Builders of small automatic machines (feeders, indexing tables, screw axes) need a compact AC servo motor that starts and stops many times a minute. It must bolt to mounting faces they already have. Their drives stand in a cabinet and need the shaft's position back from the motor. The air is dusty and coolant splashes about. Nobody opens the motor during its life. The cables exist, so the motor must take their plugs, and earth must connect before the phases.

**Fixed interfaces**
- Machine: 60 mm square flange; pilot 50 h7, 3 mm high; four M5 screws on a 70 mm circle.
- Shaft: 14 h6, 30 mm long; key 5 × 5 × 14; M5 end thread for a screw 8 mm deep.
- Power plug: U, V, W and earth in a row at 3.8 mm pitch; two M2 screws 26 mm apart.
- Position plug: five contacts at 2 mm pitch (5 V, 0 V, one data pair, shield); two M2 screws 22 mm apart.

| Target | Value |
|---|---|
| Output | 400 W: 1.27 N m at 3000 rpm, continuous |
| Peak torque; top speed | 4.46 N m; 6000 rpm |
| Drive | 200 V, three-phase; 2.8 A continuous, 9.3 A peak |
| Position | 20 bits a turn, no battery |
| Shaft load | 245 N across, 5 mm from the tip; 74 N along, either way |
| Bearing life | 20,000 h at 3000 rpm under both loads |
| Heat | Insulation class B (130 °C), on a 250 × 250 × 6 mm aluminium plate in 40 °C air |
| Sealing | IP65, except where the shaft passes |
| Length behind the mounting face | At most 110 mm |
| Connectors, plugs off | At most 45 mm from the shaft's axis |
| Mass | At most 1.5 kg |
| Volume | 100,000 a year |
| Works cost | At most 70 euros |

---

## The window for the winding

The drive's currents set the least torque per ampere: 1.27 / 2.8 = 0.45 N m/A continuous and 4.46 / 9.3 = 0.48 at peak. Top speed sets the most. At 6000 rpm (628 rad/s) the voltage between lines is k / 3 × √3 × 628 = 363 k, which must stay near 200 V, so k can't pass 0.55. I aim for 0.52, which gives 189 V.

## Choices that shape the motor

| Question | Chosen | Alternative | Why it loses |
|---|---|---|---|
| Poles on 12 teeth | 10 | 8 | Cogs 24 times a turn, not 60, with stronger pulls, and would need skewed magnets |
| Stator | 12 separate teeth | One-piece ring | A winding needle needs a free lane through a 3 mm slot mouth, and copper fills that lane here |
| Position | Glass disc, 512 lines | Magnet and chip | One sine a turn must be split a million ways, close to the rotor's magnets |
| Encoder | Built on the motor's shaft | Bought unit with its own bearings | Adds length and takes a large part of the cost aim |
| Frame | Extruded aluminium | Steel tube | 665 mm² × 63 mm is 0.11 kg in aluminium and 0.33 in steel, which uses up the mass limit |
| Connectors | Straight on the housing | On a raised terminal box | Even a 10 mm box lifts their tops to 30 + 10 + 8.5 = 48.5 mm, past the 45 mm limit, and it needs leads |

## Filling the slot

Each tooth is wound before the ring is closed. It carries 50 turns of 0.53 mm wire. Nine turns a layer take 5.7 mm, which is the 6 mm slot less two 0.15 mm films. Two neighbouring coils and the two opposite make a phase of 200 turns and 1.7 ohms.

At 2.55 A the copper costs 3 × 2.55² × 1.7 × 1.33 (hot) = 44 W. Epoxy fills the slots and leads this heat to the frame, then through the front bracket into the machine. I estimate 110 °C in the winding.

The stator measures 56.08 mm and the frame's bore 56. At 160 °C the bore grows by 23e-6 × 140 × 56 = 0.18 mm, so the frame drops over. At 90 °C about half of the 0.08 mm grip is left.

## Holding magnets at 6000 rpm

Twenty magnets stand in two rows on the core. Each pulls outward with 0.00345 kg × 0.016 m × 628² = 22 N on 160 mm² of glue, or 0.14 MPa. A 0.15 mm glass wrap is the second hold. It leaves 0.35 mm to the stator's bore.

## A shaft that stays put for the encoder

The bearing centres are 66.8 mm apart, and the side load acts 31.7 mm in front of the first. The front bearing carries 245 × 98.5 / 66.8 = 361 N and the rear 116 N.

- **Front:** a 6202, free to slide against a 60 N wave washer, so the frame can grow more than the shaft.
- **Rear:** a 6001, fixed, so that the disc next to it keeps its place. A pull of 74 N beats the washer's 60 N. A screwed retainer therefore clamps the outer ring, and a circlip holds the inner one.

With 74 N pushing in, the rear bearing carries 134 N along the shaft. Its equivalent load is 0.56 × 116 + 1.7 × 134 = 293 N, and (5100 / 293)³ million turns last about 29,000 h at 3000 rpm. The front bearing lasts longer. Bending in the C45 shaft peaks at about 24 MPa, by the front bearing.

## Reading a millionth of a turn

512 lines × 2048 steps is 2²⁰. The lines lie 0.153 mm apart at 12.5 mm radius. A disc that is 0.003 mm off centre errs by 0.003 / 12.5 rad, or 50 arc seconds. So the disc is centred under a camera while the shaft turns in its own bearings, then glued. The error that remains is measured and stored. Three extra tracks tell the drive the rotor's poles at power-up, without a battery.

A parallel beam tolerates an unset gap, so the 0.6 mm between disc and detector follows from the parts' sizes.

## Current in, coolant out

The three phase pins reach through a window in the frame into forks on the connection ring, and are soldered and potted there. That saves leads and crimps. Earth is one brass strip from the plug to a screw in the frame. Its blade stands 1.5 mm above the phase pins, so it makes first.

Five thin leads, 95 mm long, join the encoder's receptacle to its board, so the cover can lie beside the motor while they are plugged in. No cable crosses to the rotor.

Three O-rings seal the housing's joints and a flat gasket lies under each receptacle. Feet on the receptacles stop each gasket at 1.2 of its 1.5 mm.

## What each piece is made of

At 100,000 a year, dies and moulds pay.

| Pieces | Material | Process | What it asks of the shape |
|---|---|---|---|
| Front and rear brackets | Aluminium A380 | Die-cast, turned, tapped | Draft, even walls, ribs |
| Frame | Aluminium 6063-T6 | Extruded, sawn, bored | One section throughout |
| Laminations | Steel M400-50A, 0.5 mm | Stamped, interlocked in the die | Dimples, pilot hole |
| Shaft | Steel C45 | Turned, milled, ground | Reliefs at shoulders |
| Cover, receptacles, tooth insulators | PBT-GF30 | Moulded | Draft |
| Encoder holder | PPS-GF40 | Moulded | Draft, pegs for the boards |
| Slot liners | PET film | Die-cut, folded | Flat blank |
| Gaskets | Nitrile rubber sheet | Die-cut | Flat |
| Retainer; balance plates | S355; brass | Stamped | Flat |
| Disc hub | Aluminium 6061-T6 | Turned | Round |
| Pins; earth tag | Brass C260 | Headed; stamped and bent | Collars; one strip |
| Connection ring, encoder boards | FR4 | Circuit boards | Flat |

Bearings, magnets, wire, code disc, O-rings and screws are bought.

## Building it, and opening it again

1. Wind the twelve teeth, slide them together and solder the ring on.
2. Shrink the frame over the stator, fit the power receptacle, solder its pins and pot.
3. Build and balance the rotor. The retainer goes on ahead of the rear bearing, and its screws enter later from the encoder's side.
4. Guide rotor and rear bracket in between centres, so that the magnets can't strike the bore. Four M3 × 70 tie screws then enter the front bracket by 4.6 mm.
5. Fit the encoder, centre its disc, calibrate and close the cover.

Four screws open the cover. A new disc needs the camera again, so encoder repair is factory work.

## Check against the brief

| Target | Verdict |
|---|---|
| Interfaces | Met in size: flange 60, pilot 50 × 3, holes on 70; shaft 14 × 30, key 5 × 5 × 14, M5 tapped 9.5 deep; contacts at 3.8 and 2 mm, screws 26 and 22 apart. The plugs' outlines must still be asked of the buyer |
| 1.27 N m at 2.8 A | To be tested; with 0.06 N m of drag it should take 1.33 / 0.52 = 2.6 A |
| 4.46 N m at 9.3 A | To be tested; estimate 4.6 less 0.06 of drag, so almost no margin; the field at 9.3 A must be worked out, and a shortfall needs a longer stack |
| 6000 rpm | To be tested; a cold motor reaches about 205 V, before its current's own drop, so the drive must weaken its field, which the buyer has yet to confirm |
| 20 bits | To be tested; 512 × 2048 gives the count, but the board's controller isn't modelled; it must be chosen for the drives' protocol |
| 245 N and 74 N | Met on paper for shaft (24 MPa, or 72 if notches triple it; C45 endures about 250), front bearing (361 N of 3750 static) and tie screws (under 150 N each; an M3 can be tightened to about 2000); the rear bearing's retainer is to be tested |
| 20,000 h | To be tested; fatigue life 29,000 h, but the grease runs near 90 °C, and its life there must be worked out |
| Class B | To be tested; estimate 110 °C at steady load. With frequent starts, the cycle's rms current must be worked out and stay within 2.55 A |
| IP65 | To be tested, also at the earth screw, whose hole pierces the frame outside the gasket |
| 110 mm length | Met, 98.5 mm |
| 45 mm to the connectors' tops | Met, 39.5 mm |
| 1.5 kg | Met, 1.3 kg |
| 70 euros | Not costed, and must be before tooling; unskewed magnets, power entry without leads, moulded cover and built-in encoder serve it |

Three weak spots stay open. The encoder's gap can't be adjusted, and tolerances can close it to an estimated 0.22 mm, so the drawings must limit that chain. The board's lead socket is rated for 105 °C and works at about 90, to be measured. The frame's wall is only 1.25 mm beside the rear O-ring, from which the extrusion's tolerance has yet to be taken.

design.py (build123d, millimetres) builds the pieces and their assembly, and ends with product, the parts list, where each made piece names the folder of its shop programs. Its other words: bodies: what moves as one, the first standing still; joins: how the copies of a body hold; joints: a tree, each at 0 in the pose drawn; cables: drawn only; order: each copy with the way it comes from, and how far; show: about six seconds of the product at work; stands: false if it is held, hung or bolted down; mounted: what a wall, door or bench holds; in_place: wound, tied or threaded where it sits; yearly: how many are made in a year; spec: the ratings, loads, sizes and flows of such a product; drives: what moves each axis; tools: tool points with their payload. Part 1 of 2:

FILE: design.py
"""AC servo motor, 400 W, 200 V, 60 mm flange, with a 20-bit optical encoder.

Pieces are placed in the motor's frame: z is the depth behind the mounting face, y is up,
and angles count counter-clockwise from x as seen from the encoder end.
"""

import math
from functools import cache

from build123d import *


SQUARE = 60
CORNER_D = 80  # the flange's corners are blunted on this circle
CORNER_R = 3
PILOT_D, PILOT_H = 50, 3
BOLT_PCD, BOLT_HOLE, BOLT_MOUTH = 70, 5.5, 6.4
TIE_PCD, TIE_ANGLE = 63.5, 31.5
TIE_D, TIE_MOUTH = 3, 3.5
OPENING_D, OPENING_CHAMFER = 25, 0.5  # round the shaft; the front bearing shows through it

# ---- Depths behind the mounting face
EAR = 6
FRAME_FRONT, FRAME_REAR = 8, 71
LENGTH = 98.5
STACK_FRONT, STACK = 17.5, 40
STACK_REAR = STACK_FRONT + STACK
REAR_BEARING_Z = 69.5
ENCODER_Z = 79.5  # the rear bracket's seat for the encoder

# ---- Body
CHANNEL_R = 5  # corner channels pass the heads of M5 mounting screws
EDGE_R = 1.5
LEAD_IN = 0.3
CAST_DRAFT, CORE_DRAFT, MOULD_DRAFT = 1.5, 3, 1
SLIP = 0.08  # comes off a spigot's diameter
MOULD_PLAY = 0.2  # the same, on a moulding
SPIGOT_H, SPIGOT_WALL = 3, 2.5
FRONT_BORE, STATOR_D = 55, 56  # the step between them stops the stator
SHRINK = 0.08  # the frame goes over the stator at 160 C; half of this is left at full load
TIE_HOLE, TIE_LENGTH = 3.4, 70
CORD, SEAL_DEPTH, SEAL_WIDTH = 1, 0.75, 1.3  # the frame's O-rings are squeezed 20%
CAST_RIB, CAST_R, MOULD_R = 2, 0.9, 0.4

# ---- Bearings: bore, outside, width
FRONT_BEARING, REAR_BEARING = (15, 35, 11), (12, 28, 8)  # 6202, 6001
BEARING_PLAY = 0.02  # H7 seats
SHIELD_GAP, RACE_GAP = 0.5, 0.05
LIP, HUB_WALL, FRONT_WEB = 2, 3, 2.5
SHIM_D, SHIM_T = 34.85, 0.5
WAVE_OD, WAVE_ID, WAVE_T, WAVE_HIGH = 34.6, 29, 0.4, 1.7  # 3.2 free, 60 N fitted
LIP_Z = LIP - PILOT_H
FRONT_BEARING_Z = LIP_Z + SHIM_T + WAVE_HIGH
COLLAR_Z = FRONT_BEARING_Z + FRONT_BEARING[2]
CLIP_Z = REAR_BEARING_Z + REAR_BEARING[2]
CLIP_GROOVE, CLIP_SLOT, CLIP_T = 11.5, 1.1, 1  # DIN 471, 12 x 1
CLIP_BACK, CLIP_LUG, CLIP_GAP, CLIP_EYE = 1.8, 3.3, 3.3, 1.7

# ---- Rear bracket and bearing retainer
REAR_FLANGE, REAR_WEB = 6, 3
BEARING_PROUD = 0.2  # the bearing stands out of its seat, so that the retainer grips even the narrowest
REAR_FACE_Z = REAR_BEARING_Z + BEARING_PROUD
TIE_SEAT, HEAD_ROOM = 2.4, 3.3  # the tie screws' heads lie in notches of this radius
REGISTER_D, REGISTER_H = 53, ENCODER_Z - FRAME_REAR - REAR_FLANGE  # centres the cover
REAR_OPENING = 24
BOSS_R, BOSS_W = 19.5, 6
HOLDER_ANGLES, RETAINER_ANGLES, RIB_ANGLES = (0, 180), (135, 315), (45, 90, 225, 270)
SMALL_D, SMALL_HOLE, SMALL_HEAD = 2.5, 2.9, 5  # M2.5 screws
RETAINER_SCREW, HOLDER_SCREW, COVER_SCREW = 8, 16, 8
RETAINER_SINK = 3.6  # its screws' heads lie under the encoder's seat
COVER_ANGLE = 90 - TIE_ANGLE
RETAINER_T, RETAINER_D, RETAINER_EAR = 1.5, 34, 9

# ---- Shaft: 14 h6 with a DIN 6885 key and an M5 end thread
SHAFT_D, SHAFT_OUT, SHAFT_CHAMFER = 14, 30, 0.5
KEY_W, KEY_DEPTH, KEY_ANGLE = 5, 3, 132
KEY_R, KEY_EDGE = 0.4, 0.15
KEY_L = 14
KEYWAY_W = KEY_W - 0.035  # P9, tight on any h9 key
END_THREAD, END_MOUTH = 5, 6.5
END_TAP = 9.5  # takes a screw 8 deep
COLLAR_D, CORE_BORE, NECK_D, STUB_D = 19, 16, 15, 8
STUB_Z, STUB_PLAY, SHAFT_END, RELIEF = 80, 0.03, 85, 0.4
HUB_THREAD, HUB_MOUTH, HUB_TAP, HUB_SCREW = 3, 3.5, 6, 6
BEARING_GRIP, KNURL_GRIP = 0.01, 0.06  # interference

# ---- Stator: 12 wound segments
TEETH = 12
STATOR_TURN = 11.5  # of the first tooth; each power pin then passes coil ends of its own phase only
LAMINATION = 0.5
LAYERS = round(STACK / LAMINATION)
LOCK_D, LOCK_H, TOOTH_LOCKS = 1.2, 0.25, (20.5, 23.5)  # half-sheared dimples interlock the sheets
STATOR_BORE = 36
TOOTH_W, SHOE_W = 4.3, 6.4
SHOE_X, YOKE_X = 19, 25  # the slot lies between these
SLOT_R = 0.3
JOINT_AT, JOINT_R, JOINT_OUT, JOINT_PLAY = 27, 0.5, 0.3, 0.02  # a rib, wider than its neck, locks in the neighbour's groove
PEG_X, PEG_D, PEG_H = 26.2, 1.6, 2
GATE_STUB = 0.5  # stands on the insulator's back, and passes the frame's shoulder
INSULATOR_T, INSULATOR_R, INSULATOR_W, INSULATOR_EDGE = 2.5, FRONT_BORE / 2 - GATE_STUB, 12, 0.5
GUIDE_H, INNER_GUIDE, NOTCH_Z, NOTCH_W = 5.9, 0.9, 4.2, 2.2
TERMINAL_X, TERMINAL_Y, TERMINAL_Z = 25.8, 1.9, 1.5  # where a pin's foot stands in the insulator
TERMINAL_D, TERMINAL_L, TERMINAL_HOLE = 0.6, 6, 0.9
TERMINALS = [(TERMINAL_X, TERMINAL_Y), (TERMINAL_X, -TERMINAL_Y)]  # a coil's start and finish
# The liner leaves 2 mm of creepage from wire to iron, at the shoe and at both ends; two flaps part the coils in each slot.
LINER_T, LINER_LAP, LINER_TIP, FLAP_END, FLAP_CLEAR = 0.15, 2, 5, 19.3, 0.05
# 50 turns a coil, four coils a phase, in star: 1.7 ohms a phase. With hot magnets it gives 1.3 N m at 2.5 A and 4.6 at 9.3 A.
# Rated load costs 44 W in the copper and 14 W in the iron. On a 250 x 250 x 6 plate in air at 40 C the housing and the encoder
# come to about 90 C and the winding to 110 C; class B allows 130 C.
WIRE, WIRE_PITCH, LAYER_PITCH = 0.53, 0.6, 0.52  # the pitch is the thickest grade 2 wire
LAYER_TURNS = (9, 9, 9, 9, 9, 5)
RING_OD, RING_ID, RING_T = 54, 37, 1.2
RING_Z = STACK_REAR + GUIDE_H
FORK_Y, FORK_D, FORK_H, FORK_SLOT, FORK_FLOOR, FORK_HOLE = 21.8, 2.3, 2.2, 1.1, 0.4, 1.4
RESIN_FRONT, RESIN_REAR = 11.2, 67.4

# ---- Rotor: two rows of ten crowned magnets; on twelve teeth they cog too little to need a skew
POLES, ROWS = 10, 2
CORE_D, NIB_R = 29, 0.45
BOND = 0.05  # a glue line
ROTOR_D, MAGNET_EDGE, MAGNET_ARC, MAGNET_L = 35, 2, 32, 19.7  # the rows end 0.5 short of the pack's rear face
WRAP_T = 0.15
PLATE_D, PLATE_T, PLATE_PCD, PLATE_HOLE = 33, 2, 24.5, 3.5
PUTTY_W, PUTTY_H = 4.5, 1.5
CORE_FRONT, CORE_REAR = STACK_FRONT - PLATE_T, STACK_REAR + PLATE_T

# ---- Encoder
DISC_D, DISC_BORE, DISC_T = 30, 12, 1
DISC_PLAY = 0.4  # room to centre its track on the running shaft
TRACK_R = 12.5  # emitter and detector face each other here, above the axis
HUB_D, HUB_FLANGE, HUB_FLANGE_T, HUB_WEB, HUB_RECESS, HUB_HOLE = 12, 16, 1.5, 1.5, 7, 3.4
HUB_CLEAR, HUB_PROUD = 0.5, 0.5  # off the shaft's shoulder, and above the disc
HOLDER_D, HOLDER_H, HOLDER_WALL, HOLDER_BORE = 45, 10.8, 1.5, 21
HOLDER_PILOT, HOLDER_POST, HOLDER_PLAY = 1, 6, 0.1
BOARD_Z, BOARD_T, BOARD_HOLE = ENCODER_Z + HOLDER_H, 1.2, 2.7
BOARD_PEG_R, BOARD_PEG_ANGLES, BOARD_PEG_POST = 20, (35, 205), 3  # the main board goes on one way only
BOARD_PEG_PLAY, BOARD_SLOT = 0.04, 0.6  # a hole and a slot take the two pegs
EMITTER_T, EMITTER_RADII, EMITTER_ARC = 0.8, (9, 20.4), 84
EMITTER_PEG_R, EMITTER_PEG_ANGLES = 16, (60, 120)
EMITTER_Z = ENCODER_Z + HOLDER_WALL
LED_SIZE, LED_LENS = (6, 6, 2), 5.5  # its parallel beam covers the whole window
DETECTOR_SIZE, DETECTOR_WINDOW, DETECTOR_GAP = (6, 5, 1.3), (4, 3, 0.2), 0.6  # the gap needs no setting
DISC_Z = BOARD_Z - DETECTOR_SIZE[2] - DETECTOR_WINDOW[2] - DETECTOR_GAP - DISC_T
LINK_Y, LINK_PITCH, LINK_PIN, LINK_PIN_L = 18.2, 2, 0.5, 5.5  # a 2 mm header and its socket join the two boards
HEADER_SIZE, HEADER_SOCKET = (2, 4, 2), (2.4, 4.4, 4.3)
SOCKET_SIZE, SOCKET_Y, SOCKET_WALL = (8, 4.2, 3.4), -15, 0.4  # Molex PicoBlade, 5 ways
PLUG_IN, PLUG_OUT, PLUG_PITCH, PLUG_GRIP = 3, 2, 1.25, 0.02

# ---- Encoder cover
COVER_Z = FRAME_REAR + REAR_FLANGE
COVER_AF, COVER_R, COVER_WALL, COVER_FLANGE, COVER_EDGE = 55, 10.5, 2.5, 4, 2.5
COVER_CORD, GROOVE_DEPTH, GROOVE_W = 1.5, 1.15, 2  # a face seal: squeezed 23%, however far the moulding is off centre
PAD_Y, PAD_BOSS = 31, 5.6
INSERT_D, INSERT_L = 3, 4

# ---- Receptacles: 8.5 above their seats, 13 with a plug on
POWER_Z, SIGNAL_Z = 65.8, 90.8
POWER_WINDOW, SIGNAL_WINDOW, WINDOW_W, WINDOW_R = 16, 12, 4.4, 1.7
POWER_JACKS, SIGNAL_JACKS = 26, 22
POWER_PITCH, SIGNAL_PITCH = 3.8, 2
*PHASE_PINS, EARTH_X = [POWER_PITCH * (1.5 - k) for k in range(4)]  # U, V, W, earth
SIGNAL_PINS = [SIGNAL_PITCH * (2 - k) for k in range(5)]  # 5 V, 0 V, data, /data, shield
GASKET_T, GASKET_FITTED, GASKET_WEB = 1.5, 1.2, 3
BASE_H, BASE_END, NOSE_H, NOSE_PLAY = 3.2, 3, 1, 0.3
SHROUD_W, SHROUD_WALL, RECEPTACLE_H = 8.4, 1.2, 8.5
PIN_D, PIN_TIP, PIN_TAIL = 1, 3.5, 13.5  # above and below the shroud's floor
SIGNAL_D, SIGNAL_TAIL, CUP_D, CUP_DEPTH = 0.6, 7.2, 1.1, 1.5  # the solder cup stands 3 clear of the moulding
PIN_COLLAR, PIN_COLLAR_T = 0.15, 0.4  # it keys a pin in the moulding
JACK_D, JACK_HOLE, JACK_AF, JACK_HEAD, JACK_STUD, JACK_TAP = 2, 2.4, 4, 5, 6, 3.5
JACK_DEPTH = 3.4  # blind in the frame, since these holes lie outside the gasket

# ---- Protective earth: one strip from the plug's contact to a screw of its own in the frame
EARTH_LEAD = 1.5  # its blade makes first and breaks last
EARTH_AT = (-12, 12)  # the screw, beside and in front of the power receptacle's middle
EARTH_D, EARTH_SCREW, EARTH_HOLE = 3, 5, 3.2
TAG_T, TAG_W, TAG_D, TAG_ARM, TAG_FOOT, TAG_BEND = 0.6, 1.5, 6.5, 3, 3.7, 0.6
WASHER_OD, WASHER_BAND, WASHER_T = 6.2, 1.3, 0.8  # DIN 127 B

ON_BASE = (Align.CENTER, Align.CENTER, Align.MIN)
HANGING = (Align.CENTER, Align.CENTER, Align.MAX)


def polar(radius, angle):
    return radius * math.cos(math.radians(angle)), radius * math.sin(math.radians(angle))


def lean(height, draft):
    return height * math.tan(math.radians(draft))


def section(*points):
    """Half a section, (radius, z), to be revolved about z."""
    with BuildSketch(Plane.XZ) as half:
        Polygon(*points, align=None)
    return half.sketch


def facing_front(z):
    """A sketch plane whose normal is -z."""
    return Plane(origin=(0, 0, z), x_dir=(1, 0, 0), z_dir=(0, 0, -1))


def bent_strip(plane, line, thickness, bend):
    """The edge view of a strip, from the corners of its middle line and its inner bend radius."""
    with BuildSketch(plane) as strip:
        with BuildLine():
            FilletPolyline(*line, radius=bend + thickness / 2)
        trace(line_width=thickness)
    return strip.sketch


def make_ring(outer, inner, height):
    with BuildPart() as ring:
        with BuildSketch():
            Circle(outer / 2)
            Circle(inner / 2, mode=Mode.SUBTRACT)
        extrude(amount=height)
    return ring.part


# ================================================================ Housing


def body_outline():
    """The square of the body, with a channel down each corner."""
    with BuildSketch() as outline:
        Rectangle(SQUARE, SQUARE)
        with PolarLocations(BOLT_PCD / 2 + CHANNEL_R * math.sqrt(2), 4, 45, rotate=False):
            RectangleRounded(4 * CHANNEL_R, 4 * CHANNEL_R, CHANNEL_R, mode=Mode.SUBTRACT)
        fillet([v for v in outline.vertices() if max(abs(v.X), abs(v.Y)) > SQUARE / 2 - LEAD_IN], EDGE_R)
    return outline.sketch


def make_front_bracket():
    """Die casting, origin on the mounting face."""
    end = FRAME_FRONT + SPIGOT_H
    pilot, spigot, seat = PILOT_D / 2, (FRONT_BORE - SLIP) / 2, (FRONT_BEARING[1] + BEARING_PLAY) / 2
    hub, rim, opening = FRONT_BEARING[1] / 2 + HUB_WALL, FRONT_BORE / 2 - SPIGOT_WALL, OPENING_D / 2
    with BuildPart() as bracket:
        with BuildSketch(facing_front(EAR)) as flange:
            Rectangle(SQUARE, SQUARE)
            Circle(CORNER_D / 2, mode=Mode.INTERSECT)
            fillet(flange.vertices(), CORNER_R)
        extrude(amount=EAR, taper=CAST_DRAFT)
        extrude(Pos(0, 0, EAR) * body_outline(), FRAME_FRONT - EAR, taper=CAST_DRAFT)
        revolve(section((0, -PILOT_H), (pilot - LEAD_IN, -PILOT_H), (pilot, LEAD_IN - PILOT_H), (pilot, 0), (0, 0)), Axis.Z)
        revolve(section((0, FRAME_FRONT), (spigot, FRAME_FRONT), (spigot, end - LEAD_IN), (spigot - LEAD_IN, end), (0, end)), Axis.Z)
        # Four pockets between ribs round the bearing's hub
        with BuildPart(mode=Mode.SUBTRACT) as pockets:
            with BuildSketch(facing_front(end)) as plan:
                Circle(rim)
                Circle(hub, mode=Mode.SUBTRACT)
                with PolarLocations((hub + rim) / 2, 4, -TIE_ANGLE):
                    Rectangle(3 * HUB_WALL, CAST_RIB, mode=Mode.SUBTRACT)
                fillet(plan.vertices(), 2 * CAST_R)
            extrude(amount=end - FRONT_WEB, taper=CORE_DRAFT)
            fillet(pockets.edges().group_by(Axis.Z)[0], CAST_R)
        # Opening and bearing seat
        revolve(section((0, -PILOT_H), (opening + OPENING_CHAMFER, -PILOT_H), (opening, OPENING_CHAMFER - PILOT_H), (opening, LIP_Z),
                        (seat, LIP_Z), (seat, end - LEAD_IN), (seat + LEAD_IN, end), (0, end)), Axis.Z, mode=Mode.SUBTRACT)
        with Locations(Rot(180, 0, 0)):
            with PolarLocations(BOLT_PCD / 2, 4, 45):
                CounterSinkHole(BOLT_HOLE / 2, BOLT_MOUTH / 2, EAR, 90)
            with PolarLocations(TIE_PCD / 2, 4, -TIE_ANGLE):
                CounterSinkHole(TIE_D / 2, TIE_MOUTH / 2, FRAME_FRONT, 90)
    return bracket.part


def frame_profile():
    """The extruded section: four holes pass the tie screws, four more keep the walls even."""
    with BuildSketch() as profile:
        add(body_outline())
        for angle in (TIE_ANGLE, COVER_ANGLE):
            with PolarLocations(TIE_PCD / 2, 4, angle):
                Circle(TIE_HOLE / 2, mode=Mode.SUBTRACT)
    return profile.sketch


def frame_bore():
    """(radius, z) from the front end to the rear: seal seat, spigot bore, shoulder, stator bore, seal seat."""
    length, shoulder = FRAME_REAR - FRAME_FRONT, STACK_FRONT - FRAME_FRONT

    def mouth(r):
        return [(r + SEAL_DEPTH + LEAD_IN, 0), (r + SEAL_DEPTH, LEAD_IN), (r + SEAL_DEPTH, SEAL_WIDTH),
                (r + LEAD_IN, SEAL_WIDTH), (r, SEAL_WIDTH + LEAD_IN)]

    rear = [(r, length - z) for r, z in reversed(mouth(STATOR_D / 2))]
    return [*mouth(FRONT_BORE / 2), (FRONT_BORE / 2, shoulder), (STATOR_D / 2, shoulder), *rear]


def top_plane(y, z):
    """A seat that looks up, with its x along the motor's."""
    return Plane(origin=(0, y, z), x_dir=(1, 0, 0), z_dir=(0, 1, 0))


def make_frame():
    """Extruded tube, origin on its front end"""
    length = FRAME_REAR - FRAME_FRONT
    seat = top_plane(SQUARE / 2, POWER_Z - FRAME_FRONT)
    with BuildPart() as frame:
        extrude(frame_profile(), length)
        revolve(section((0, 0), *frame_bore(), (0, length)), Axis.Z, mode=Mode.SUBTRACT)
        with BuildSketch(seat):
            RectangleRounded(POWER_WINDOW, WINDOW_W, WINDOW_R)
        extrude(amount=-SQUARE / 4, mode=Mode.SUBTRACT)
        with Locations(seat), GridLocations(POWER_JACKS, 0, 2, 1):
            Hole(JACK_D / 2, JACK_DEPTH)
        with Locations(seat), Locations(EARTH_AT):
            Hole(EARTH_D / 2, SQUARE / 4)  # the stator closes its inner end
    return frame.part


def make_rear_bracket():
    """Die casting, origin on the face that meets the frame"""
    face, floor, back = REAR_FACE_Z - FRAME_REAR, CLIP_Z - FRAME_REAR, ENCODER_Z - FRAME_REAR
    spigot, register = (STATOR_D - SLIP) / 2, (REGISTER_D - SLIP) / 2
    seat, opening = (REAR_BEARING[1] + BEARING_PLAY) / 2, REAR_OPENING / 2
    hub, rim = REAR_BEARING[1] / 2 + HUB_WALL, STATOR_D / 2 - SPIGOT_WALL
    tie_x, tie_y = polar(TIE_PCD / 2, -TIE_ANGLE)
    with BuildPart() as bracket:
        extrude(body_outline(), REAR_FLANGE, taper=CAST_DRAFT)
        with BuildSketch(facing_front(REAR_FLANGE)):
            with PolarLocations(0, 4), Locations((tie_x + HEAD_ROOM, tie_y - HEAD_ROOM)):
                RectangleRounded(4 * HEAD_ROOM, 4 * HEAD_ROOM, HEAD_ROOM)
        extrude(amount=REAR_FLANGE - TIE_SEAT, taper=CORE_DRAFT, mode=Mode.SUBTRACT)
        revolve(section((0, -SPIGOT_H), (spigot - LEAD_IN, -SPIGOT_H), (spigot, LEAD_IN - SPIGOT_H), (spigot, 0), (0, 0)), Axis.Z)
        revolve(section((0, REAR_FLANGE), (register, REAR_FLANGE), (register, back - LEAD_IN), (register - LEAD_IN, back), (0, back)), Axis.Z)
        # A recess inside the spigot, then pockets between the ribs; four wide ribs take the screws
        revolve(section((0, -SPIGOT_H), (rim + lean(SPIGOT_H + face, CORE_DRAFT), -SPIGOT_H), (rim, face), (0, face)), Axis.Z, mode=Mode.SUBTRACT)
        with BuildPart(mode=Mode.SUBTRACT) as pockets:
            with BuildSketch(Plane.XY.offset(face)) as plan:
                Circle(rim - CAST_R)
                Circle(hub, mode=Mode.SUBTRACT)
                for angles, wide in ((HOLDER_ANGLES + RETAINER_ANGLES, BOSS_W), (RIB_ANGLES, CAST_RIB)):
                    for angle in angles:
                        with PolarLocations((hub + rim) / 2, 1, angle):
                            Rectangle(4 * HUB_WALL, wide, mode=Mode.SUBTRACT)
                fillet(plan.vertices(), 2 * CAST_R)
            extrude(amount=back - REAR_WEB - face, taper=CORE_DRAFT)
            fillet(pockets.edges().group_by(Axis.Z)[-1], CAST_R)
        # Bearing seat, and the opening that centres the encoder
        revolve(section((0, face), (seat + LEAD_IN, face), (seat, face + LEAD_IN), (seat, floor), (opening, floor),
                        (opening, back - LEAD_IN), (opening + LEAD_IN, back), (0, back)), Axis.Z, mode=Mode.SUBTRACT)
        with PolarLocations(TIE_PCD / 2, 4, TIE_ANGLE):
            Hole(TIE_HOLE / 2)
        with PolarLocations(TIE_PCD / 2, 4, COVER_ANGLE):
            Hole(SMALL_D / 2)
        with Locations(*(polar(BOSS_R, angle) for angle in HOLDER_ANGLES)):
            Hole(SMALL_D / 2)
        with Locations(*((*polar(BOSS_R, angle), back) for angle in RETAINER_ANGLES)):
            Cone(SMALL_HEAD / 2, SMALL_HEAD / 2 + lean(RETAINER_SINK, CORE_DRAFT), RETAINER_SINK, align=HANGING, mode=Mode.SUBTRACT)
            Hole(SMALL_HOLE / 2)
    return bracket.part


def make_bearing_retainer():
    """A tapped plate on the rear bearing's outer ring

    Two screws from the encoder's side draw its ears up to the bracket, and it presses with about 500 N; it is flat here
    """
    with BuildPart() as retainer:
        with BuildSketch() as flat:
            Circle(RETAINER_D / 2)
            SlotCenterToCenter(2 * BOSS_R, RETAINER_EAR)
            fillet([v for v in flat.vertices() if abs(v.X) < BOSS_R - 1], RETAINER_T)
            Circle(REAR_OPENING / 2, mode=Mode.SUBTRACT)
            with GridLocations(2 * BOSS_R, 0, 2, 1):
                Circle(SMALL_D / 2, mode=Mode.SUBTRACT)
        extrude(amount=RETAINER_T)
    return retainer.part


# ================================================================ Stator


def segment_outline():
    """One T along x: yoke, tooth and shoe, with a rib on one side and a groove on the other."""
    half, past = 180 / TEETH, math.degrees(JOINT_OUT / JOINT_AT)
    with BuildSketch() as outline:
        Circle((STATOR_D + SHRINK) / 2)
        Circle(STATOR_BORE / 2, mode=Mode.SUBTRACT)
        Polygon((0, 0), polar(STATOR_D, -half), polar(STATOR_D, half), align=None, mode=Mode.INTERSECT)
        with Locations(((SHOE_X + YOKE_X) / 2, 0)), GridLocations(0, 3 * TOOTH_W, 1, 2):
            RectangleRounded(YOKE_X - SHOE_X, 2 * TOOTH_W, SLOT_R, mode=Mode.SUBTRACT)
        with Locations((SHOE_X, 0)), GridLocations(0, 2 * SHOE_W, 1, 2):
            Rectangle(SHOE_W, SHOE_W, mode=Mode.SUBTRACT)
        fillet([v for v in outline.vertices() if math.isclose(abs(v.Y), SHOE_W / 2)], SLOT_R)
        with Locations(polar(JOINT_AT, past + half)):
            Circle(JOINT_R)
        with Locations(polar(JOINT_AT, past - half)):
            Circle(JOINT_R + JOINT_PLAY, mode=Mode.SUBTRACT)
    return outline.sketch


def lamination(outline, locks):
    """One sheet. Each dimple is a pit in its front and a peg on its back, which the die presses into the next sheet's pit."""
    with BuildPart() as sheet:
        extrude(outline, LAMINATION)
        with Locations(*locks):
            Cylinder(LOCK_D / 2, LAMINATION + LOCK_H, align=ON_BASE)
            Cylinder(LOCK_D / 2, LOCK_H, align=ON_BASE, mode=Mode.SUBTRACT)
    return sheet.part


def make_stator_lamination():
    with BuildSketch() as outline:
        add(segment_outline())
        with Locations((PEG_X, 0)):
            Circle(PEG_D / 2, mode=Mode.SUBTRACT)  # pilots the strip, then takes the insulator's peg
    return lamination(outline.sketch, [(x, 0) for x in TOOTH_LOCKS])


@cache
def make_tooth_insulator():
    """Caps one end of a tooth. The coil lies between its two guides, and its ends pass through two notches to the terminal pins."""
    with BuildPart() as insulator:
        with BuildSketch(Plane.YZ.offset(SHOE_X - INNER_GUIDE / 2)) as saddle:
            Rectangle(TOOTH_W, INSULATOR_T, align=(Align.CENTER, Align.MIN))
            fillet(saddle.vertices().group_by(Axis.Y)[-1], INSULATOR_EDGE)
        extrude(amount=YOKE_X - SHOE_X + INNER_GUIDE)
        with BuildSketch() as guides:
            with Locations((YOKE_X, 0)):
                Rectangle(TOOTH_W, INSULATOR_W, align=(Align.MIN, Align.CENTER))
            Circle(INSULATOR_R, mode=Mode.INTERSECT)
            with Locations((SHOE_X - INNER_GUIDE / 2, 0)):
                Rectangle(INNER_GUIDE, SHOE_W)
            fillet(guides.vertices().filter_by_position(Axis.X, 0, YOKE_X + BOND), SLOT_R)
        extrude(amount=GUIDE_H, taper=MOULD_DRAFT / 2)
        with Locations((PEG_X, 0)):
            Cylinder((PEG_D - MOULD_PLAY) / 2, PEG_H, align=HANGING)
        chamfer(insulator.edges().sort_by(Axis.Z)[0], LEAD_IN)
        with Locations(*((x, y, NOTCH_Z) for x, y in TERMINALS)):
            Box(TOOTH_W, NOTCH_W, GUIDE_H, align=ON_BASE, mode=Mode.SUBTRACT)
            Hole(TERMINAL_D / 2, NOTCH_Z - TERMINAL_Z)
        with Locations(*((x, 0) for x in TOOTH_LOCKS)):
            Cylinder((LOCK_D + MOULD_PLAY) / 2, 2 * LOCK_H, align=ON_BASE, mode=Mode.SUBTRACT)  # room for the last sheet's pegs
    return insulator.part


@cache
def make_terminal_pin():
    """Small fins, swaged on its foot, cut into the insulator's hole and hold it; it is plain here"""
    with BuildPart() as pin:
        Cylinder(TERMINAL_D / 2, TERMINAL_L, align=ON_BASE)
        chamfer(pin.edges().filter_by(GeomType.CIRCLE), TERMINAL_D / 3)
    return pin.part


def liner_line():
    """Down from the shoe's tip, along the tooth, up the yoke, and back along the middle of the slot."""
    half = 180 / TEETH
    shoe, yoke, tooth = SHOE_X + LINER_T / 2, YOKE_X - LINER_T / 2, (TOOTH_W + LINER_T) / 2
    inset = (FLAP_CLEAR + LINER_T / 2) / math.cos(math.radians(half))
    return [(shoe, LINER_TIP), (shoe, tooth), (yoke, tooth), *((x, lean(x, half) - inset) for x in (yoke, FLAP_END))]


@cache
def make_slot_liner():
    """Film round one side of a coil, centred on z. The winder holds its creased flap open, and it closes over the turns."""
    with BuildPart() as liner:
        extrude(bent_strip(Plane.XY, liner_line(), LINER_T, LINER_T), STACK / 2 + LINER_LAP, both=True)
    return liner.part


@cache
def make_coil():
    """Centred on z: the short last layer lies toward the yoke, and each end is wrapped round a pin. The turns are one solid"""
    wide, long = TOOTH_W + 2 * LINER_T, STACK + 2 * INSULATOR_T
    build = WIRE_PITCH + (len(LAYER_TURNS) - 1) * LAYER_PITCH
    full, last = ((turns + 0.5) * WIRE_PITCH for turns in (LAYER_TURNS[0], LAYER_TURNS[-1]))
    knee = Plane.YZ.offset(YOKE_X - LINER_T - last)
    with BuildPart() as coil:
        with BuildSketch(knee) as outside:
            RectangleRounded(wide + 2 * build, long + 2 * build, INSULATOR_EDGE + build)
        extrude(amount=last)
        extrude(outside.sketch, last - full, taper=180 / TEETH)
        with BuildSketch(knee):
            RectangleRounded(wide, long, INSULATOR_EDGE)
        extrude(amount=full, both=True, mode=Mode.SUBTRACT)
        fillet([edge for face in coil.faces().filter_by(Plane.YZ) for edge in face.inner_wires().edges()], LINER_T)
        with BuildSketch(Plane.XY.offset(STACK / 2 + NOTCH_Z)), Locations(*TERMINALS):
            Circle(TERMINAL_D / 2 + WIRE)
            Rectangle(NOTCH_W, WIRE, align=(Align.MAX, Align.CENTER))
            Circle((TERMINAL_D + BOND) / 2, mode=Mode.SUBTRACT)
        extrude(amount=2 * WIRE)
    return coil.part


STACK_MIDDLE = Pos(0, 0, STACK_FRONT + STACK / 2)
TOOTH_ANGLES = [STATOR_TURN + 360 / TEETH * k for k in range(TEETH)]
SEGMENTS = [Rot(0, 0, angle) for angle in TOOTH_ANGLES]
INSULATORS = [STACK_MIDDLE * Rot(turn, 0, 0) * Pos(0, 0, STACK / 2) for turn in (180, 0)]
LINERS = [STACK_MIDDLE * Rot(turn, 0, 0) for turn in (0, 180)]
TERMINAL_FEET = [Pos(x, y, STACK_REAR + TERMINAL_Z) for x, y in TERMINALS]
FORKS = [Pos(x, FORK_Y, RING_Z + RING_T) for x in PHASE_PINS]


def make_connection_ring():
    """Circuit board that joins the coils in series and in star."""
    with BuildPart() as ring:
        add(make_ring(RING_OD, RING_ID, RING_T))
        with Locations(*SEGMENTS), Locations(*TERMINALS):
            Hole(TERMINAL_HOLE / 2)
        with Locations(*FORKS):
            Hole(FORK_HOLE / 2)
    return ring.part


@cache
def make_fork_terminal():
    """Origin on the ring's face. A power pin's tail slides into its slot, and is soldered there from the frame's open end."""
    with BuildPart() as fork:
        Cylinder(FORK_D / 2, FORK_H, align=ON_BASE)
        Cylinder(FORK_HOLE / 2 - BOND, RING_T, align=HANGING)
        with Locations((0, 0, FORK_FLOOR)):
            Box(FORK_SLOT, FORK_D, FORK_H, align=ON_BASE, mode=Mode.SUBTRACT)
    return fork.part


def make_encapsulation():
    """Resin, poured under vacuum round a mandrel. It fills the slots and the window, and covers every live piece."""
    bore, slots = STATOR_BORE / 2, YOKE_X + 1
    seat = top_plane(SQUARE / 2, POWER_Z)
    with BuildPart() as resin:
        revolve(section((bore, RESIN_FRONT), (FRONT_BORE / 2, RESIN_FRONT), (FRONT_BORE / 2, STACK_FRONT), (slots, STACK_FRONT),
                        (slots, STACK_REAR), (STATOR_D / 2, STACK_REAR), (STATOR_D / 2, RESIN_REAR), (bore, RESIN_REAR)), Axis.Z)
        with BuildSketch(seat.offset(-NOSE_H)):
            RectangleRounded(POWER_WINDOW, WINDOW_W, WINDOW_R)
        extrude(amount=-WINDOW_W)
        split(bisect_by=Plane.XY.offset(RESIN_REAR), keep=Keep.BOTTOM)
        with BuildPart(mode=Mode.PRIVATE) as segment:
            extrude(Pos(0, 0, STACK_FRONT) * segment_outline(), STACK)
            add([STACK_MIDDLE * make_coil(), *(place * make_tooth_insulator() for place in INSULATORS),
                 *(place * make_slot_liner() for place in LINERS), *(place * make_terminal_pin() for place in TERMINAL_FEET)])
        with Locations(*SEGMENTS):
            add(segment.part, mode=Mode.SUBTRACT)
        add([Pos(0, 0, RING_Z) * make_ring(RING_OD, RING_ID, RING_T), *(place * make_fork_terminal() for place in FORKS),
             *(seat * Pos(x, 0, BASE_H) * make_contact_pin() for x in PHASE_PINS)], mode=Mode.SUBTRACT)
    return resin.solids().sort_by(SortBy.VOLUME)[-1]


# ================================================================ Rotor


def shaft_section():
    """(radius, z) from the tip: extension, front bearing seat, collar, core seat, neck, rear bearing seat, stub."""
    out, front, collar, core = SHAFT_D / 2, (FRONT_BEARING[0] + BEARING_GRIP) / 2, COLLAR_D / 2, (CORE_BORE + KNURL_GRIP) / 2
    neck, rear, stub, c = NECK_D / 2, (REAR_BEARING[0] + BEARING_GRIP) / 2, (STUB_D - STUB_PLAY) / 2, LEAD_IN
    return [(out - SHAFT_CHAMFER, -SHAFT_OUT), (out, SHAFT_CHAMFER - SHAFT_OUT), (out, 0), (front, SHAFT_CHAMFER), (front, COLLAR_Z),
            (collar - c, COLLAR_Z), (collar, COLLAR_Z + c), (collar, CORE_FRONT - c), (collar - c, CORE_FRONT), (core, CORE_FRONT),
            (core, CORE_REAR), (neck, CORE_REAR + PLATE_T), (neck, REAR_BEARING_Z - c), (neck - c, REAR_BEARING_Z), (rear, REAR_BEARING_Z),
            (rear, STUB_Z - c), (rear - c, STUB_Z), (stub, STUB_Z), (stub, SHAFT_END - c), (stub - c, SHAFT_END)]


def shaft_grooves():
    """(diameter, front flank): a relief at each of three shoulders, and the circlip's groove."""
    return [(FRONT_BEARING[0] - RELIEF, COLLAR_Z - CLIP_SLOT), (CORE_BORE - RELIEF, CORE_FRONT),
            (REAR_BEARING[0] - RELIEF, REAR_BEARING_Z), (CLIP_GROOVE, CLIP_Z)]


def make_shaft():
    """Origin level with the mounting face, keyway toward x. The core's seat is knurled, then ground; it is plain here at its crests"""
    with BuildPart() as shaft:
        revolve(section((0, -SHAFT_OUT), *shaft_section(), (0, SHAFT_END)), Axis.Z)
        for diameter, z in shaft_grooves():
            add(Pos(0, 0, z) * make_ring(COLLAR_D, diameter, CLIP_SLOT), mode=Mode.SUBTRACT)
        with BuildSketch(Plane.YZ.offset(SHAFT_D / 2 - KEY_DEPTH)):
            with Locations((0, -SHAFT_OUT)):
                SlotCenterToCenter(2 * KEY_L, KEYWAY_W, rotation=90)
        extrude(amount=KEY_W, mode=Mode.SUBTRACT)
        with Locations(Location((0, 0, -SHAFT_OUT), (180, 0, 0))):
            CounterSinkHole(END_THREAD / 2, END_MOUTH / 2, END_TAP, 60)
        with Locations((0, 0, SHAFT_END)):
            CounterSinkHole(HUB_THREAD / 2, HUB_MOUTH / 2, HUB_TAP, 60)
    return shaft.part


def make_key():
    """DIN 6885 form B, along z from its outer end."""
    with BuildPart() as key:
        Box(KEY_W, KEY_W, KEY_L, align=(Align.MIN, Align.CENTER, Align.MIN))
        fillet(key.edges().filter_by(Axis.Z), KEY_R)
        chamfer(key.faces().filter_by(Plane.XY).edges(), KEY_EDGE)
    return key.part


def core_locks():
    """Under every second magnet; the last sheet's pegs stand in the balance plate's holes."""
    return [polar(PLATE_PCD / 2, 360 / POLES * k) for k in range(0, POLES, 2)]


def make_rotor_lamination():
    """The nibs space the magnets, and the dimples keep the nibs of a pack in line"""
    with BuildSketch() as outline:
        Circle(CORE_D / 2)
        with PolarLocations(CORE_D / 2, POLES, 180 / POLES):
            Circle(NIB_R)
        Circle(CORE_BORE / 2, mode=Mode.SUBTRACT)
    return lamination(outline.sketch, core_locks())


def make_magnet():
    """Crowned, so that the flux is nearly a sine"""
    inner, half = CORE_D / 2 + BOND, MAGNET_ARC / 2
    with BuildPart() as magnet:
        with BuildSketch():
            with BuildLine():
                foot = ThreePointArc(polar(inner, -half), (inner, 0), polar(inner, half))
                crown = ThreePointArc(polar(inner + MAGNET_EDGE, -half), (ROTOR_D / 2, 0), polar(inner + MAGNET_EDGE, half))
                Line(foot @ 0, crown @ 0)
                Line(foot @ 1, crown @ 1)
            make_face()
        extrude(amount=MAGNET_L)
    return magnet.part


def make_magnet_wrap():
    return make_ring(ROTOR_D + 2 * WRAP_T, ROTOR_D, STACK)


def make_balance_plate():
    """Closes one end of the core; its holes key the putty"""
    with BuildPart() as plate:
        add(make_ring(PLATE_D, CORE_BORE, PLATE_T))
        with PolarLocations(PLATE_PCD / 2, POLES):
            Hole(PLATE_HOLE / 2)
    return plate.part


def make_balance_putty():
    """A bead on a plate's outer face, over two holes: 2.5 g mm. Over five it gives 5 g mm; its size and place are as needed"""
    with BuildPart() as putty:
        with BuildSketch():
            with BuildLine(mode=Mode.PRIVATE) as path:
                CenterArc((0, 0), PLATE_PCD / 2, -180 / POLES, 360 / POLES)
            SlotArc(path.edge(), PUTTY_W)
        extrude(amount=PUTTY_H)
        with Locations(path.edge() @ 0, path.edge() @ 1):
            Cylinder((PLATE_HOLE - BOND) / 2, PLATE_T - 2 * LOCK_H, align=HANGING)
    return putty.part


# ================================================================ Encoder


def hub_section():
    """(radius, z) from the mouth round the outside, then back through the bore; z = 0 bears on the shaft's end."""
    mouth, seat = STUB_Z + HUB_CLEAR - SHAFT_END, DISC_Z - SHAFT_END
    spigot, top = (DISC_BORE - DISC_PLAY) / 2, seat + DISC_T + HUB_PROUD
    outside = [(HUB_D / 2, mouth), (HUB_D / 2, seat - HUB_FLANGE_T), (HUB_FLANGE / 2, seat - HUB_FLANGE_T), (HUB_FLANGE / 2, seat),
               (spigot, seat), (spigot, top - LEAD_IN), (spigot - LEAD_IN, top)]
    inside = [(HUB_RECESS / 2, top), (HUB_RECESS / 2, HUB_WEB), (HUB_HOLE / 2, HUB_WEB), (HUB_HOLE / 2, 0),
              (STUB_D / 2, 0), (STUB_D / 2, mouth + LEAD_IN), (STUB_D / 2 + LEAD_IN, mouth)]
    return outside + inside


def make_disc_hub():
    with BuildPart() as hub:
        revolve(section(*hub_section()), Axis.Z)
    return hub.part


def make_code_disc():
    return make_ring(DISC_D, DISC_BORE, DISC_T)


def make_encoder_holder():
    """A cup that keeps dust off the disc, with the emitter on its floor and the main board as its lid."""
    outer, inner, slope = HOLDER_D / 2, HOLDER_D / 2 - HOLDER_WALL, lean(HOLDER_H, MOULD_DRAFT)
    pilot = (REAR_OPENING - HOLDER_PLAY) / 2
    with BuildPart() as holder:
        revolve(section((HOLDER_BORE / 2, -HOLDER_PILOT), (pilot - LEAD_IN, -HOLDER_PILOT), (pilot, LEAD_IN - HOLDER_PILOT), (pilot, 0),
                        (outer - slope, 0), (outer, HOLDER_H), (inner, HOLDER_H), (inner - slope, HOLDER_WALL),
                        (HOLDER_BORE / 2, HOLDER_WALL)), Axis.Z)
        floor = holder.faces().filter_by(Plane.XY).sort_by(Axis.Z)[-2]
        fillet(floor.outer_wire().edges(), MOULD_R)
        with BuildSketch(Plane.XY.offset(HOLDER_WALL)):
            for radius, angles, post in ((BOSS_R, HOLDER_ANGLES, HOLDER_POST), (BOARD_PEG_R, BOARD_PEG_ANGLES, BOARD_PEG_POST)):
                for angle in angles:
                    with PolarLocations(radius + post / 2, 1, angle):
                        SlotCenterToCenter(post, post)
            Circle(outer - HOLDER_WALL / 2, mode=Mode.INTERSECT)
        extrude(amount=HOLDER_H - HOLDER_WALL, taper=MOULD_DRAFT)
        with Locations(*((*polar(BOSS_R, angle), HOLDER_H) for angle in HOLDER_ANGLES)):
            Cone(SMALL_HOLE / 2, SMALL_HOLE / 2 + slope, HOLDER_H, align=HANGING, mode=Mode.SUBTRACT)
        # Two pegs place each board
        for radius, angles, z, play in ((EMITTER_PEG_R, EMITTER_PEG_ANGLES, HOLDER_WALL, MOULD_PLAY),
                                        (BOARD_PEG_R, BOARD_PEG_ANGLES, HOLDER_H, BOARD_PEG_PLAY)):
            with Locations(*((*polar(radius, angle), z) for angle in angles)):
                Cylinder((PEG_D - play) / 2, PEG_H, align=ON_BASE)
            chamfer(holder.edges().filter_by_position(Axis.Z, z + PEG_H - BOND, z + PEG_H + BOND), LEAD_IN)
    return holder.part


def make_emitter_board():
    inner, outer = EMITTER_RADII
    with BuildPart() as board:
        with BuildSketch():
            Circle(outer)
            Circle(inner, mode=Mode.SUBTRACT)
            Polygon((0, 0), polar(2 * outer, 90 - EMITTER_ARC / 2), polar(2 * outer, 90 + EMITTER_ARC / 2), align=None, mode=Mode.INTERSECT)
            with Locations(*(polar(EMITTER_PEG_R, angle) for angle in EMITTER_PEG_ANGLES)):
                Circle(PEG_D / 2, mode=Mode.SUBTRACT)
        extrude(amount=EMITTER_T)
    return board.part


def make_encoder_board():
    with BuildPart() as board:
        Cylinder(HOLDER_D / 2, BOARD_T, align=ON_BASE)
        with Locations(*(polar(BOSS_R, angle) for angle in HOLDER_ANGLES)):
            Hole(BOARD_HOLE / 2)
        with BuildSketch():
            with PolarLocations(BOARD_PEG_R, 1, BOARD_PEG_ANGLES[0]):
                Circle(PEG_D / 2)
            with PolarLocations(BOARD_PEG_R, 1, BOARD_PEG_ANGLES[1]):
                SlotCenterToCenter(BOARD_SLOT, PEG_D)
        extrude(amount=BOARD_T, mode=Mode.SUBTRACT)
    return board.part


def make_emitter():
    """A 0.05 point source at the focus of its lens: across the gap it blurs a line of the 0.153 pitch by 0.008."""
    with BuildPart() as led:
        Box(*LED_SIZE, align=ON_BASE)
        with Locations((0, 0, LED_SIZE[2])):
            Sphere(LED_LENS / 2, arc_size1=0, align=ON_BASE)
    return led.part


def make_detector():
    """Hangs under the main board; its window carries the reticle, and faces the disc's chrome side."""
    with BuildPart() as detector:
        Box(*DETECTOR_SIZE, align=HANGING)
        with Locations((0, 0, -DETECTOR_SIZE[2])):
            Box(*DETECTOR_WINDOW, align=HANGING)
    return detector.part


def make_emitter_header():
    with BuildPart() as header:
        Box(*HEADER_SIZE, align=ON_BASE)
        with Locations((0, 0, HEADER_SIZE[2])), GridLocations(0, LINK_PITCH, 1, 2):
            Box(LINK_PIN, LINK_PIN, LINK_PIN_L, align=ON_BASE)
        chamfer(header.edges().group_by(Axis.Z)[-1], LINK_PIN / 4)
    return header.part


def make_emitter_socket():
    """Hangs under the main board."""
    high = HEADER_SOCKET[2]
    with BuildPart() as socket:
        Box(*HEADER_SOCKET, align=HANGING)
        with Locations((0, 0, -high)), GridLocations(0, LINK_PITCH, 1, 2):
            Box(LINK_PIN, LINK_PIN, high - LEAD_IN, align=ON_BASE, mode=Mode.SUBTRACT)
        chamfer(socket.faces().sort_by(Axis.Z)[0].inner_wires().edges(), LEAD_IN)
    return socket.part


def plug_section(grip=0):
    """The plug's nose, with a key on each side, above the middle."""
    wide, _, high = SOCKET_SIZE
    with BuildSketch(Plane.XZ) as nose:
        with Locations((0, high / 2)):
            Rectangle(wide - 4 * SOCKET_WALL + grip, high - 2 * SOCKET_WALL + grip)
        with Locations((0, high / 2 + SOCKET_WALL)):
            Rectangle(wide - 2 * SOCKET_WALL + grip, 2 * SOCKET_WALL)
    return nose.sketch


def make_lead_socket():
    """Origin under its mouth, which looks toward -y."""
    with BuildPart() as socket:
        Box(*SOCKET_SIZE, align=(Align.CENTER, Align.MIN, Align.MIN))
        extrude(plug_section(), PLUG_IN, dir=(0, 1, 0), mode=Mode.SUBTRACT)
    return socket.part


def make_lead_plug():
    wide, _, high = SOCKET_SIZE
    with BuildPart() as plug:
        extrude(plug_section(PLUG_GRIP), PLUG_IN, dir=(0, 1, 0))
        with Locations((0, 0, high / 2)):
            Box(wide, PLUG_OUT, high - SOCKET_WALL, align=(Align.CENTER, Align.MAX, Align.CENTER))
    return plug.part


def cover_outline(inset):
    with BuildSketch() as outline:
        RegularPolygon(COVER_AF / 2 - inset, 8, major_radius=False, rotation=22.5)
        fillet(outline.vertices(), COVER_R - inset)
    return outline.sketch


def cover_room():
    with BuildPart() as room:
        extrude(Pos(0, 0, REGISTER_H) * cover_outline(COVER_WALL), LENGTH - COVER_Z - COVER_WALL - REGISTER_H, taper=MOULD_DRAFT)
        fillet(room.edges().group_by(Axis.Z)[-1], COVER_WALL / 2)
    return room.part


def make_encoder_cover():
    """An eight-sided cup on a flange, origin on its sealing face."""
    height, register = LENGTH - COVER_Z, (REGISTER_D - SLIP + MOULD_PLAY) / 2
    seal = REGISTER_D / 2 + GROOVE_W
    pad = top_plane(PAD_Y, SIGNAL_Z - COVER_Z)
    with BuildPart() as cover:
        extrude(body_outline(), COVER_FLANGE, taper=MOULD_DRAFT)
        with BuildPart() as cup:
            extrude(Pos(0, 0, COVER_FLANGE) * cover_outline(0), height - COVER_FLANGE, taper=MOULD_DRAFT)
            fillet(cup.edges().group_by(Axis.Z)[-1], COVER_EDGE)
        shoulder = cover.faces().filter_by(Plane.XY).sort_by(Axis.Z)[1]
        fillet(shoulder.inner_wires()[0].edges(), 2 * MOULD_R)
        # Pad for the receptacle, with a boss for each insert
        with BuildSketch(pad):
            RectangleRounded(SIGNAL_WINDOW + 2 * GASKET_WEB, WINDOW_W + 2 * GASKET_WEB, WINDOW_R + GASKET_WEB)
            SlotCenterToCenter(SIGNAL_JACKS, PAD_BOSS)
        extrude(amount=-3 * COVER_WALL, taper=-MOULD_DRAFT)
        add(cover_room(), mode=Mode.SUBTRACT)
        # The seal's groove, and the bore that fits the register
        revolve(section((0, 0), (seal, 0), (seal, GROOVE_DEPTH), (register + LEAD_IN, GROOVE_DEPTH), (register, GROOVE_DEPTH + LEAD_IN),
                        (register, REGISTER_H + LEAD_IN), (0, REGISTER_H + LEAD_IN)), Axis.Z, mode=Mode.SUBTRACT)
        with Locations((0, 0, COVER_FLANGE)), PolarLocations(TIE_PCD / 2, 4, COVER_ANGLE):
            Cone(SMALL_HOLE / 2, SMALL_HOLE / 2 + lean(COVER_FLANGE, MOULD_DRAFT), COVER_FLANGE, align=HANGING, mode=Mode.SUBTRACT)
        with BuildSketch(pad):
            RectangleRounded(SIGNAL_WINDOW, WINDOW_W, WINDOW_R)
        extrude(amount=-3 * COVER_WALL, taper=MOULD_DRAFT, mode=Mode.SUBTRACT)
        with Locations(pad), GridLocations(SIGNAL_JACKS, 0, 2, 1):
            Hole(INSERT_D / 2, INSERT_L + 1)
    return cover.part


# ================================================================ Receptacles


def make_receptacle(window, jacks, contacts):
    """Origin on its seat. Two feet limit the gasket's squeeze, a nose enters the window, and a key turns the plug the right way."""
    gasket, wide, shroud = window + 2 * GASKET_WEB, WINDOW_W + 2 * GASKET_WEB, window + 2
    with BuildPart() as body:
        with BuildSketch():
            RectangleRounded(jacks + 2 * BASE_END, wide, BASE_END)
        extrude(amount=BASE_H, taper=MOULD_DRAFT)
        with BuildSketch():
            RectangleRounded(gasket + MOULD_PLAY, wide + 2 * GASKET_WEB, WINDOW_R + GASKET_WEB)
        extrude(amount=GASKET_FITTED, mode=Mode.SUBTRACT)
        with BuildSketch(Plane.XY.offset(GASKET_FITTED)):
            RectangleRounded(window - NOSE_PLAY, WINDOW_W - NOSE_PLAY, WINDOW_R)
        extrude(amount=-GASKET_FITTED - NOSE_H, taper=MOULD_DRAFT)
        with BuildSketch(Plane.XY.offset(BASE_H)):
            RectangleRounded(shroud, SHROUD_W, WINDOW_R)
        extrude(amount=RECEPTACLE_H - BASE_H, taper=MOULD_DRAFT)
        with BuildSketch(facing_front(RECEPTACLE_H)):
            RectangleRounded(shroud - 2 * SHROUD_WALL, SHROUD_W - 2 * SHROUD_WALL, WINDOW_R / 2)
            with Locations((window / 4, SHROUD_W / 2 - SHROUD_WALL)):
                RectangleRounded(SHROUD_WALL, 2 * SHROUD_WALL, LEAD_IN, mode=Mode.SUBTRACT)
        extrude(amount=RECEPTACLE_H - BASE_H, taper=MOULD_DRAFT, mode=Mode.SUBTRACT)
        floor, deck = body.faces().filter_by(Plane.XY).group_by(Axis.Z)[-2].sort_by(SortBy.AREA)
        fillet(floor.edges() + deck.inner_wires()[0].edges(), MOULD_R)
        add(contacts, mode=Mode.SUBTRACT)  # it is moulded over them
        with GridLocations(jacks, 0, 2, 1):
            Hole(JACK_HOLE / 2)
    return body.part


def power_contacts():
    return [*(Pos(x, 0, BASE_H) * make_contact_pin() for x in PHASE_PINS), Pos(*EARTH_AT) * make_earth_tag()]


def signal_contacts():
    return [Pos(x, 0, BASE_H) * make_signal_pin() for x in SIGNAL_PINS]


def make_power_receptacle():
    return make_receptacle(POWER_WINDOW, POWER_JACKS, power_contacts())


def make_encoder_receptacle():
    return make_receptacle(SIGNAL_WINDOW, SIGNAL_JACKS, signal_contacts())

def make_gasket(window):
    with BuildPart() as gasket:
        with BuildSketch():
            RectangleRounded(window + 2 * GASKET_WEB, WINDOW_W + 2 * GASKET_WEB, WINDOW_R + GASKET_WEB)
            RectangleRounded(window, WINDOW_W, WINDOW_R, mode=Mode.SUBTRACT)
        extrude(amount=GASKET_T)
    return gasket.part


def make_power_gasket():
    return make_gasket(POWER_WINDOW)


def make_encoder_gasket():
    return make_gasket(SIGNAL_WINDOW)


def pin_section(d, stem, tail):
    """(radius, z) from the points of its tail, past the collar, to the tip; z = 0 is the shroud's floor."""
    r, edge, collar = d / 2, d / 5, stem / 2 + PIN_COLLAR
    under, over = (-BASE_H - PIN_COLLAR_T) / 2, (PIN_COLLAR_T - BASE_H) / 2
    return [*tail, (stem / 2, under), (collar, under), (collar, over), (r, over), (r, PIN_TIP - 2 * edge), (r - edge, PIN_TIP), (0, PIN_TIP)]


def contact_pin_section():
    """Its pointed tail reaches the fork on the connection ring."""
    return pin_section(PIN_D, PIN_D, [(0, -PIN_TAIL), (PIN_D / 2 - LEAD_IN, -PIN_TAIL), (PIN_D / 2, 2 * LEAD_IN - PIN_TAIL)])


def signal_pin_section():
    """Its tail is a solder cup."""
    floor = CUP_DEPTH - SIGNAL_TAIL
    return pin_section(SIGNAL_D, CUP_D, [(0, floor), (SIGNAL_D / 2, floor), (SIGNAL_D / 2, -SIGNAL_TAIL), (CUP_D / 2, -SIGNAL_TAIL)])


@cache
def make_contact_pin():
    with BuildPart() as pin:
        revolve(section(*contact_pin_section()), Axis.Z)
    return pin.part


@cache
def make_signal_pin():
    with BuildPart() as pin:
        revolve(section(*signal_pin_section()), Axis.Z)
    return pin.part


def tag_line():
    """(y, z) from the foot: up a step, through the middle of the receptacle's floor, and up into the shroud."""
    rise, back = (GASKET_FITTED + BASE_H - TAG_T) / 2, -EARTH_AT[1]
    return [(0, TAG_T / 2), (-TAG_FOOT, TAG_T / 2), (-TAG_FOOT - rise, rise + TAG_T / 2), (back, rise + TAG_T / 2),
            (back, BASE_H + PIN_TIP + EARTH_LEAD)]


def tag_foot():
    """The eye, and an arm across to the strip."""
    with BuildSketch() as foot:
        Circle(TAG_D / 2)
        Rectangle(EARTH_X - EARTH_AT[0] + TAG_W / 2, TAG_ARM, align=(Align.MIN, Align.CENTER))
        fillet(foot.vertices().group_by(Axis.X)[-1].sort_by(Axis.Y)[-1], TAG_W)
        Circle(EARTH_HOLE / 2, mode=Mode.SUBTRACT)
    return foot.sketch


@cache
def make_earth_tag():
    """Origin under its eye, which lies on bare metal."""
    with BuildPart() as tag:
        extrude(tag_foot(), TAG_T)
        extrude(bent_strip(Plane.YZ.offset(EARTH_X - EARTH_AT[0]), tag_line(), TAG_T, TAG_BEND), TAG_W / 2, both=True)
        chamfer(tag.edges().group_by(Axis.Z)[-1].filter_by(Axis.Y), LEAD_IN)
    return tag.part


# ================================================================ Standard parts


def race_radius(bore, outside):
    return (bore + 0.32 * (outside - bore)) / 2


def make_inner_ring(bore, outside, width):
    """Stepped at each face, where the shield runs."""
    race, edge = race_radius(bore, outside), 2 * SHIELD_GAP
    step = race - 1.5 * SHIELD_GAP
    front = [(bore / 2, LEAD_IN), (bore / 2 + LEAD_IN, 0), (step, 0), (step, edge), (race, edge)]
    with BuildPart() as ring:
        revolve(section(*front, *((r, width - z) for r, z in reversed(front))), Axis.Z)
    return ring.part


def make_outer_ring(bore, outside, width):
    """One solid with its balls and both shields"""
    race, land = race_radius(bore, outside) + RACE_GAP, outside / 2 - 0.16 * (outside - bore)
    lip, edge = race - SHIELD_GAP / 2 - RACE_GAP, LEAD_IN + SHIELD_GAP
    front = [(outside / 2, LEAD_IN), (outside / 2 - LEAD_IN, 0), (land, 0), (land, LEAD_IN), (lip, LEAD_IN), (lip, edge), (race, edge)]
    with BuildPart() as ring:
        revolve(section(*front, *((r, width - z) for r, z in reversed(front))), Axis.Z)
    return ring.part


def make_shim_ring():
    return make_ring(SHIM_D, OPENING_D, SHIM_T)


def make_wave_washer():
    def wave(radius):
        rise = (WAVE_HIGH - WAVE_T) / 2
        return Edge.make_spline([(*polar(radius, a), rise + rise * math.cos(math.radians(3 * a))) for a in range(0, 360, 10)], periodic=True)

    with BuildPart() as washer:
        extrude(Face.make_surface_from_curves(wave(WAVE_ID / 2), wave(WAVE_OD / 2)), amount=WAVE_T, dir=(0, 0, 1))
    return washer.part


def make_circlip():
    inner, across = CLIP_GROOVE / 2, CLIP_GAP / 2 + CLIP_EYE
    with BuildPart() as clip:
        with BuildSketch():
            with Locations((0, 0.2 * CLIP_BACK)):
                Circle(inner + 0.8 * CLIP_BACK)
            Rectangle(CLIP_GAP + 4 * CLIP_EYE, inner + CLIP_LUG, align=(Align.CENTER, Align.MAX))
            Circle(inner + CLIP_LUG, mode=Mode.INTERSECT)
            Circle(inner, mode=Mode.SUBTRACT)
            Rectangle(CLIP_GAP, 2 * inner, align=(Align.CENTER, Align.MAX), mode=Mode.SUBTRACT)
            with Locations((0, -math.sqrt((inner + CLIP_LUG - CLIP_EYE) ** 2 - across**2))), GridLocations(2 * across, 0, 2, 1):
                Circle(CLIP_EYE / 2, mode=Mode.SUBTRACT)
        extrude(amount=CLIP_T)
    return clip.part


def make_o_ring(bore, cord):
    with BuildPart() as ring:
        Torus((bore + cord) / 2, cord / 2)
    return ring.part


def make_cap_screw(d, length, head, key):
    """ISO 4762."""
    with BuildPart() as screw:
        Cylinder(head / 2, d, align=ON_BASE)
        Cylinder(d / 2, length, align=HANGING)
        ends = screw.edges().filter_by(GeomType.CIRCLE).sort_by(Axis.Z)
        chamfer([ends[0], ends[-1]], d / 10)
        with BuildSketch(Plane.XY.offset(d)):
            RegularPolygon(key / 2, 6, major_radius=False)
        extrude(amount=-0.55 * d, mode=Mode.SUBTRACT)
    return screw.part


def make_pan_screw(d, length, head, high):
    """ISO 7045."""
    with BuildPart() as screw:
        Cylinder(head / 2, high, align=ON_BASE)
        fillet(screw.edges().sort_by(Axis.Z)[-1], high / 2)
        Cylinder(d / 2, length, align=HANGING)
        chamfer(screw.edges().sort_by(Axis.Z)[0], d / 10)
        with BuildSketch(Plane.XY.offset(high)):
            Rectangle(d, d / 4)
            Rectangle(d / 4, d)
        extrude(amount=-0.6 * high, mode=Mode.SUBTRACT)
    return screw.part


def make_jack_screw():
    """Holds a receptacle down, and takes the screw of its plug."""
    with BuildPart() as screw:
        with BuildSketch():
            RegularPolygon(JACK_AF / 2, 6, major_radius=False, rotation=30)
        extrude(amount=JACK_HEAD)
        Cylinder(JACK_D / 2, JACK_STUD, align=HANGING)
        with Locations((0, 0, JACK_HEAD)):
            Hole(JACK_D / 2, JACK_TAP)
    return screw.part


def make_insert():
    with BuildPart() as insert:
        Cylinder(INSERT_D / 2, INSERT_L, align=HANGING)
        Hole(JACK_D / 2)
    return insert.part


def make_earth_washer():
    """Pressed flat."""
    with BuildPart() as washer:
        add(make_ring(WASHER_OD, WASHER_OD - 2 * WASHER_BAND, WASHER_T))
        Box(WASHER_OD, LEAD_IN, WASHER_T, align=(Align.MIN, Align.CENTER, Align.MIN), mode=Mode.SUBTRACT)
    return washer.part


# ================================================================ Assembly

MOTOR = Plane(origin=(0, 0, SQUARE / 2), x_dir=(-1, 0, 0), z_dir=(0, 1, 0)).location  # it lies on its side, shaft toward -y
ROTOR = MOTOR * Rot(0, 0, KEY_ANGLE)
POWER_SEAT = MOTOR * top_plane(SQUARE / 2, POWER_Z).location
SIGNAL_SEAT = MOTOR * top_plane(PAD_Y, SIGNAL_Z).location
MAGNET_PLACES = [(STACK_FRONT + BOND + row * (MAGNET_L + BOND), 360 / POLES * k) for row in range(ROWS) for k in range(POLES)]


def at(z, radius=0, angle=0):
    return MOTOR * Pos(*polar(radius, angle), z)


if __name__ == "__main__":
    stator_lamination, rotor_lamination, magnet = make_stator_lamination(), make_rotor_lamination(), make_magnet()
    balance_plate, putty = make_balance_plate(), make_balance_putty()
    tie_screw = make_cap_screw(TIE_D, TIE_LENGTH, 5.5, 2.5)
    cover_screw, retainer_screw = (make_cap_screw(SMALL_D, length, 4.5, 2) for length in (COVER_SCREW, RETAINER_SCREW))
    holder_screw, jack_screw, insert = make_pan_screw(SMALL_D, HOLDER_SCREW, SMALL_HEAD, 2.1), make_jack_screw(), make_insert()
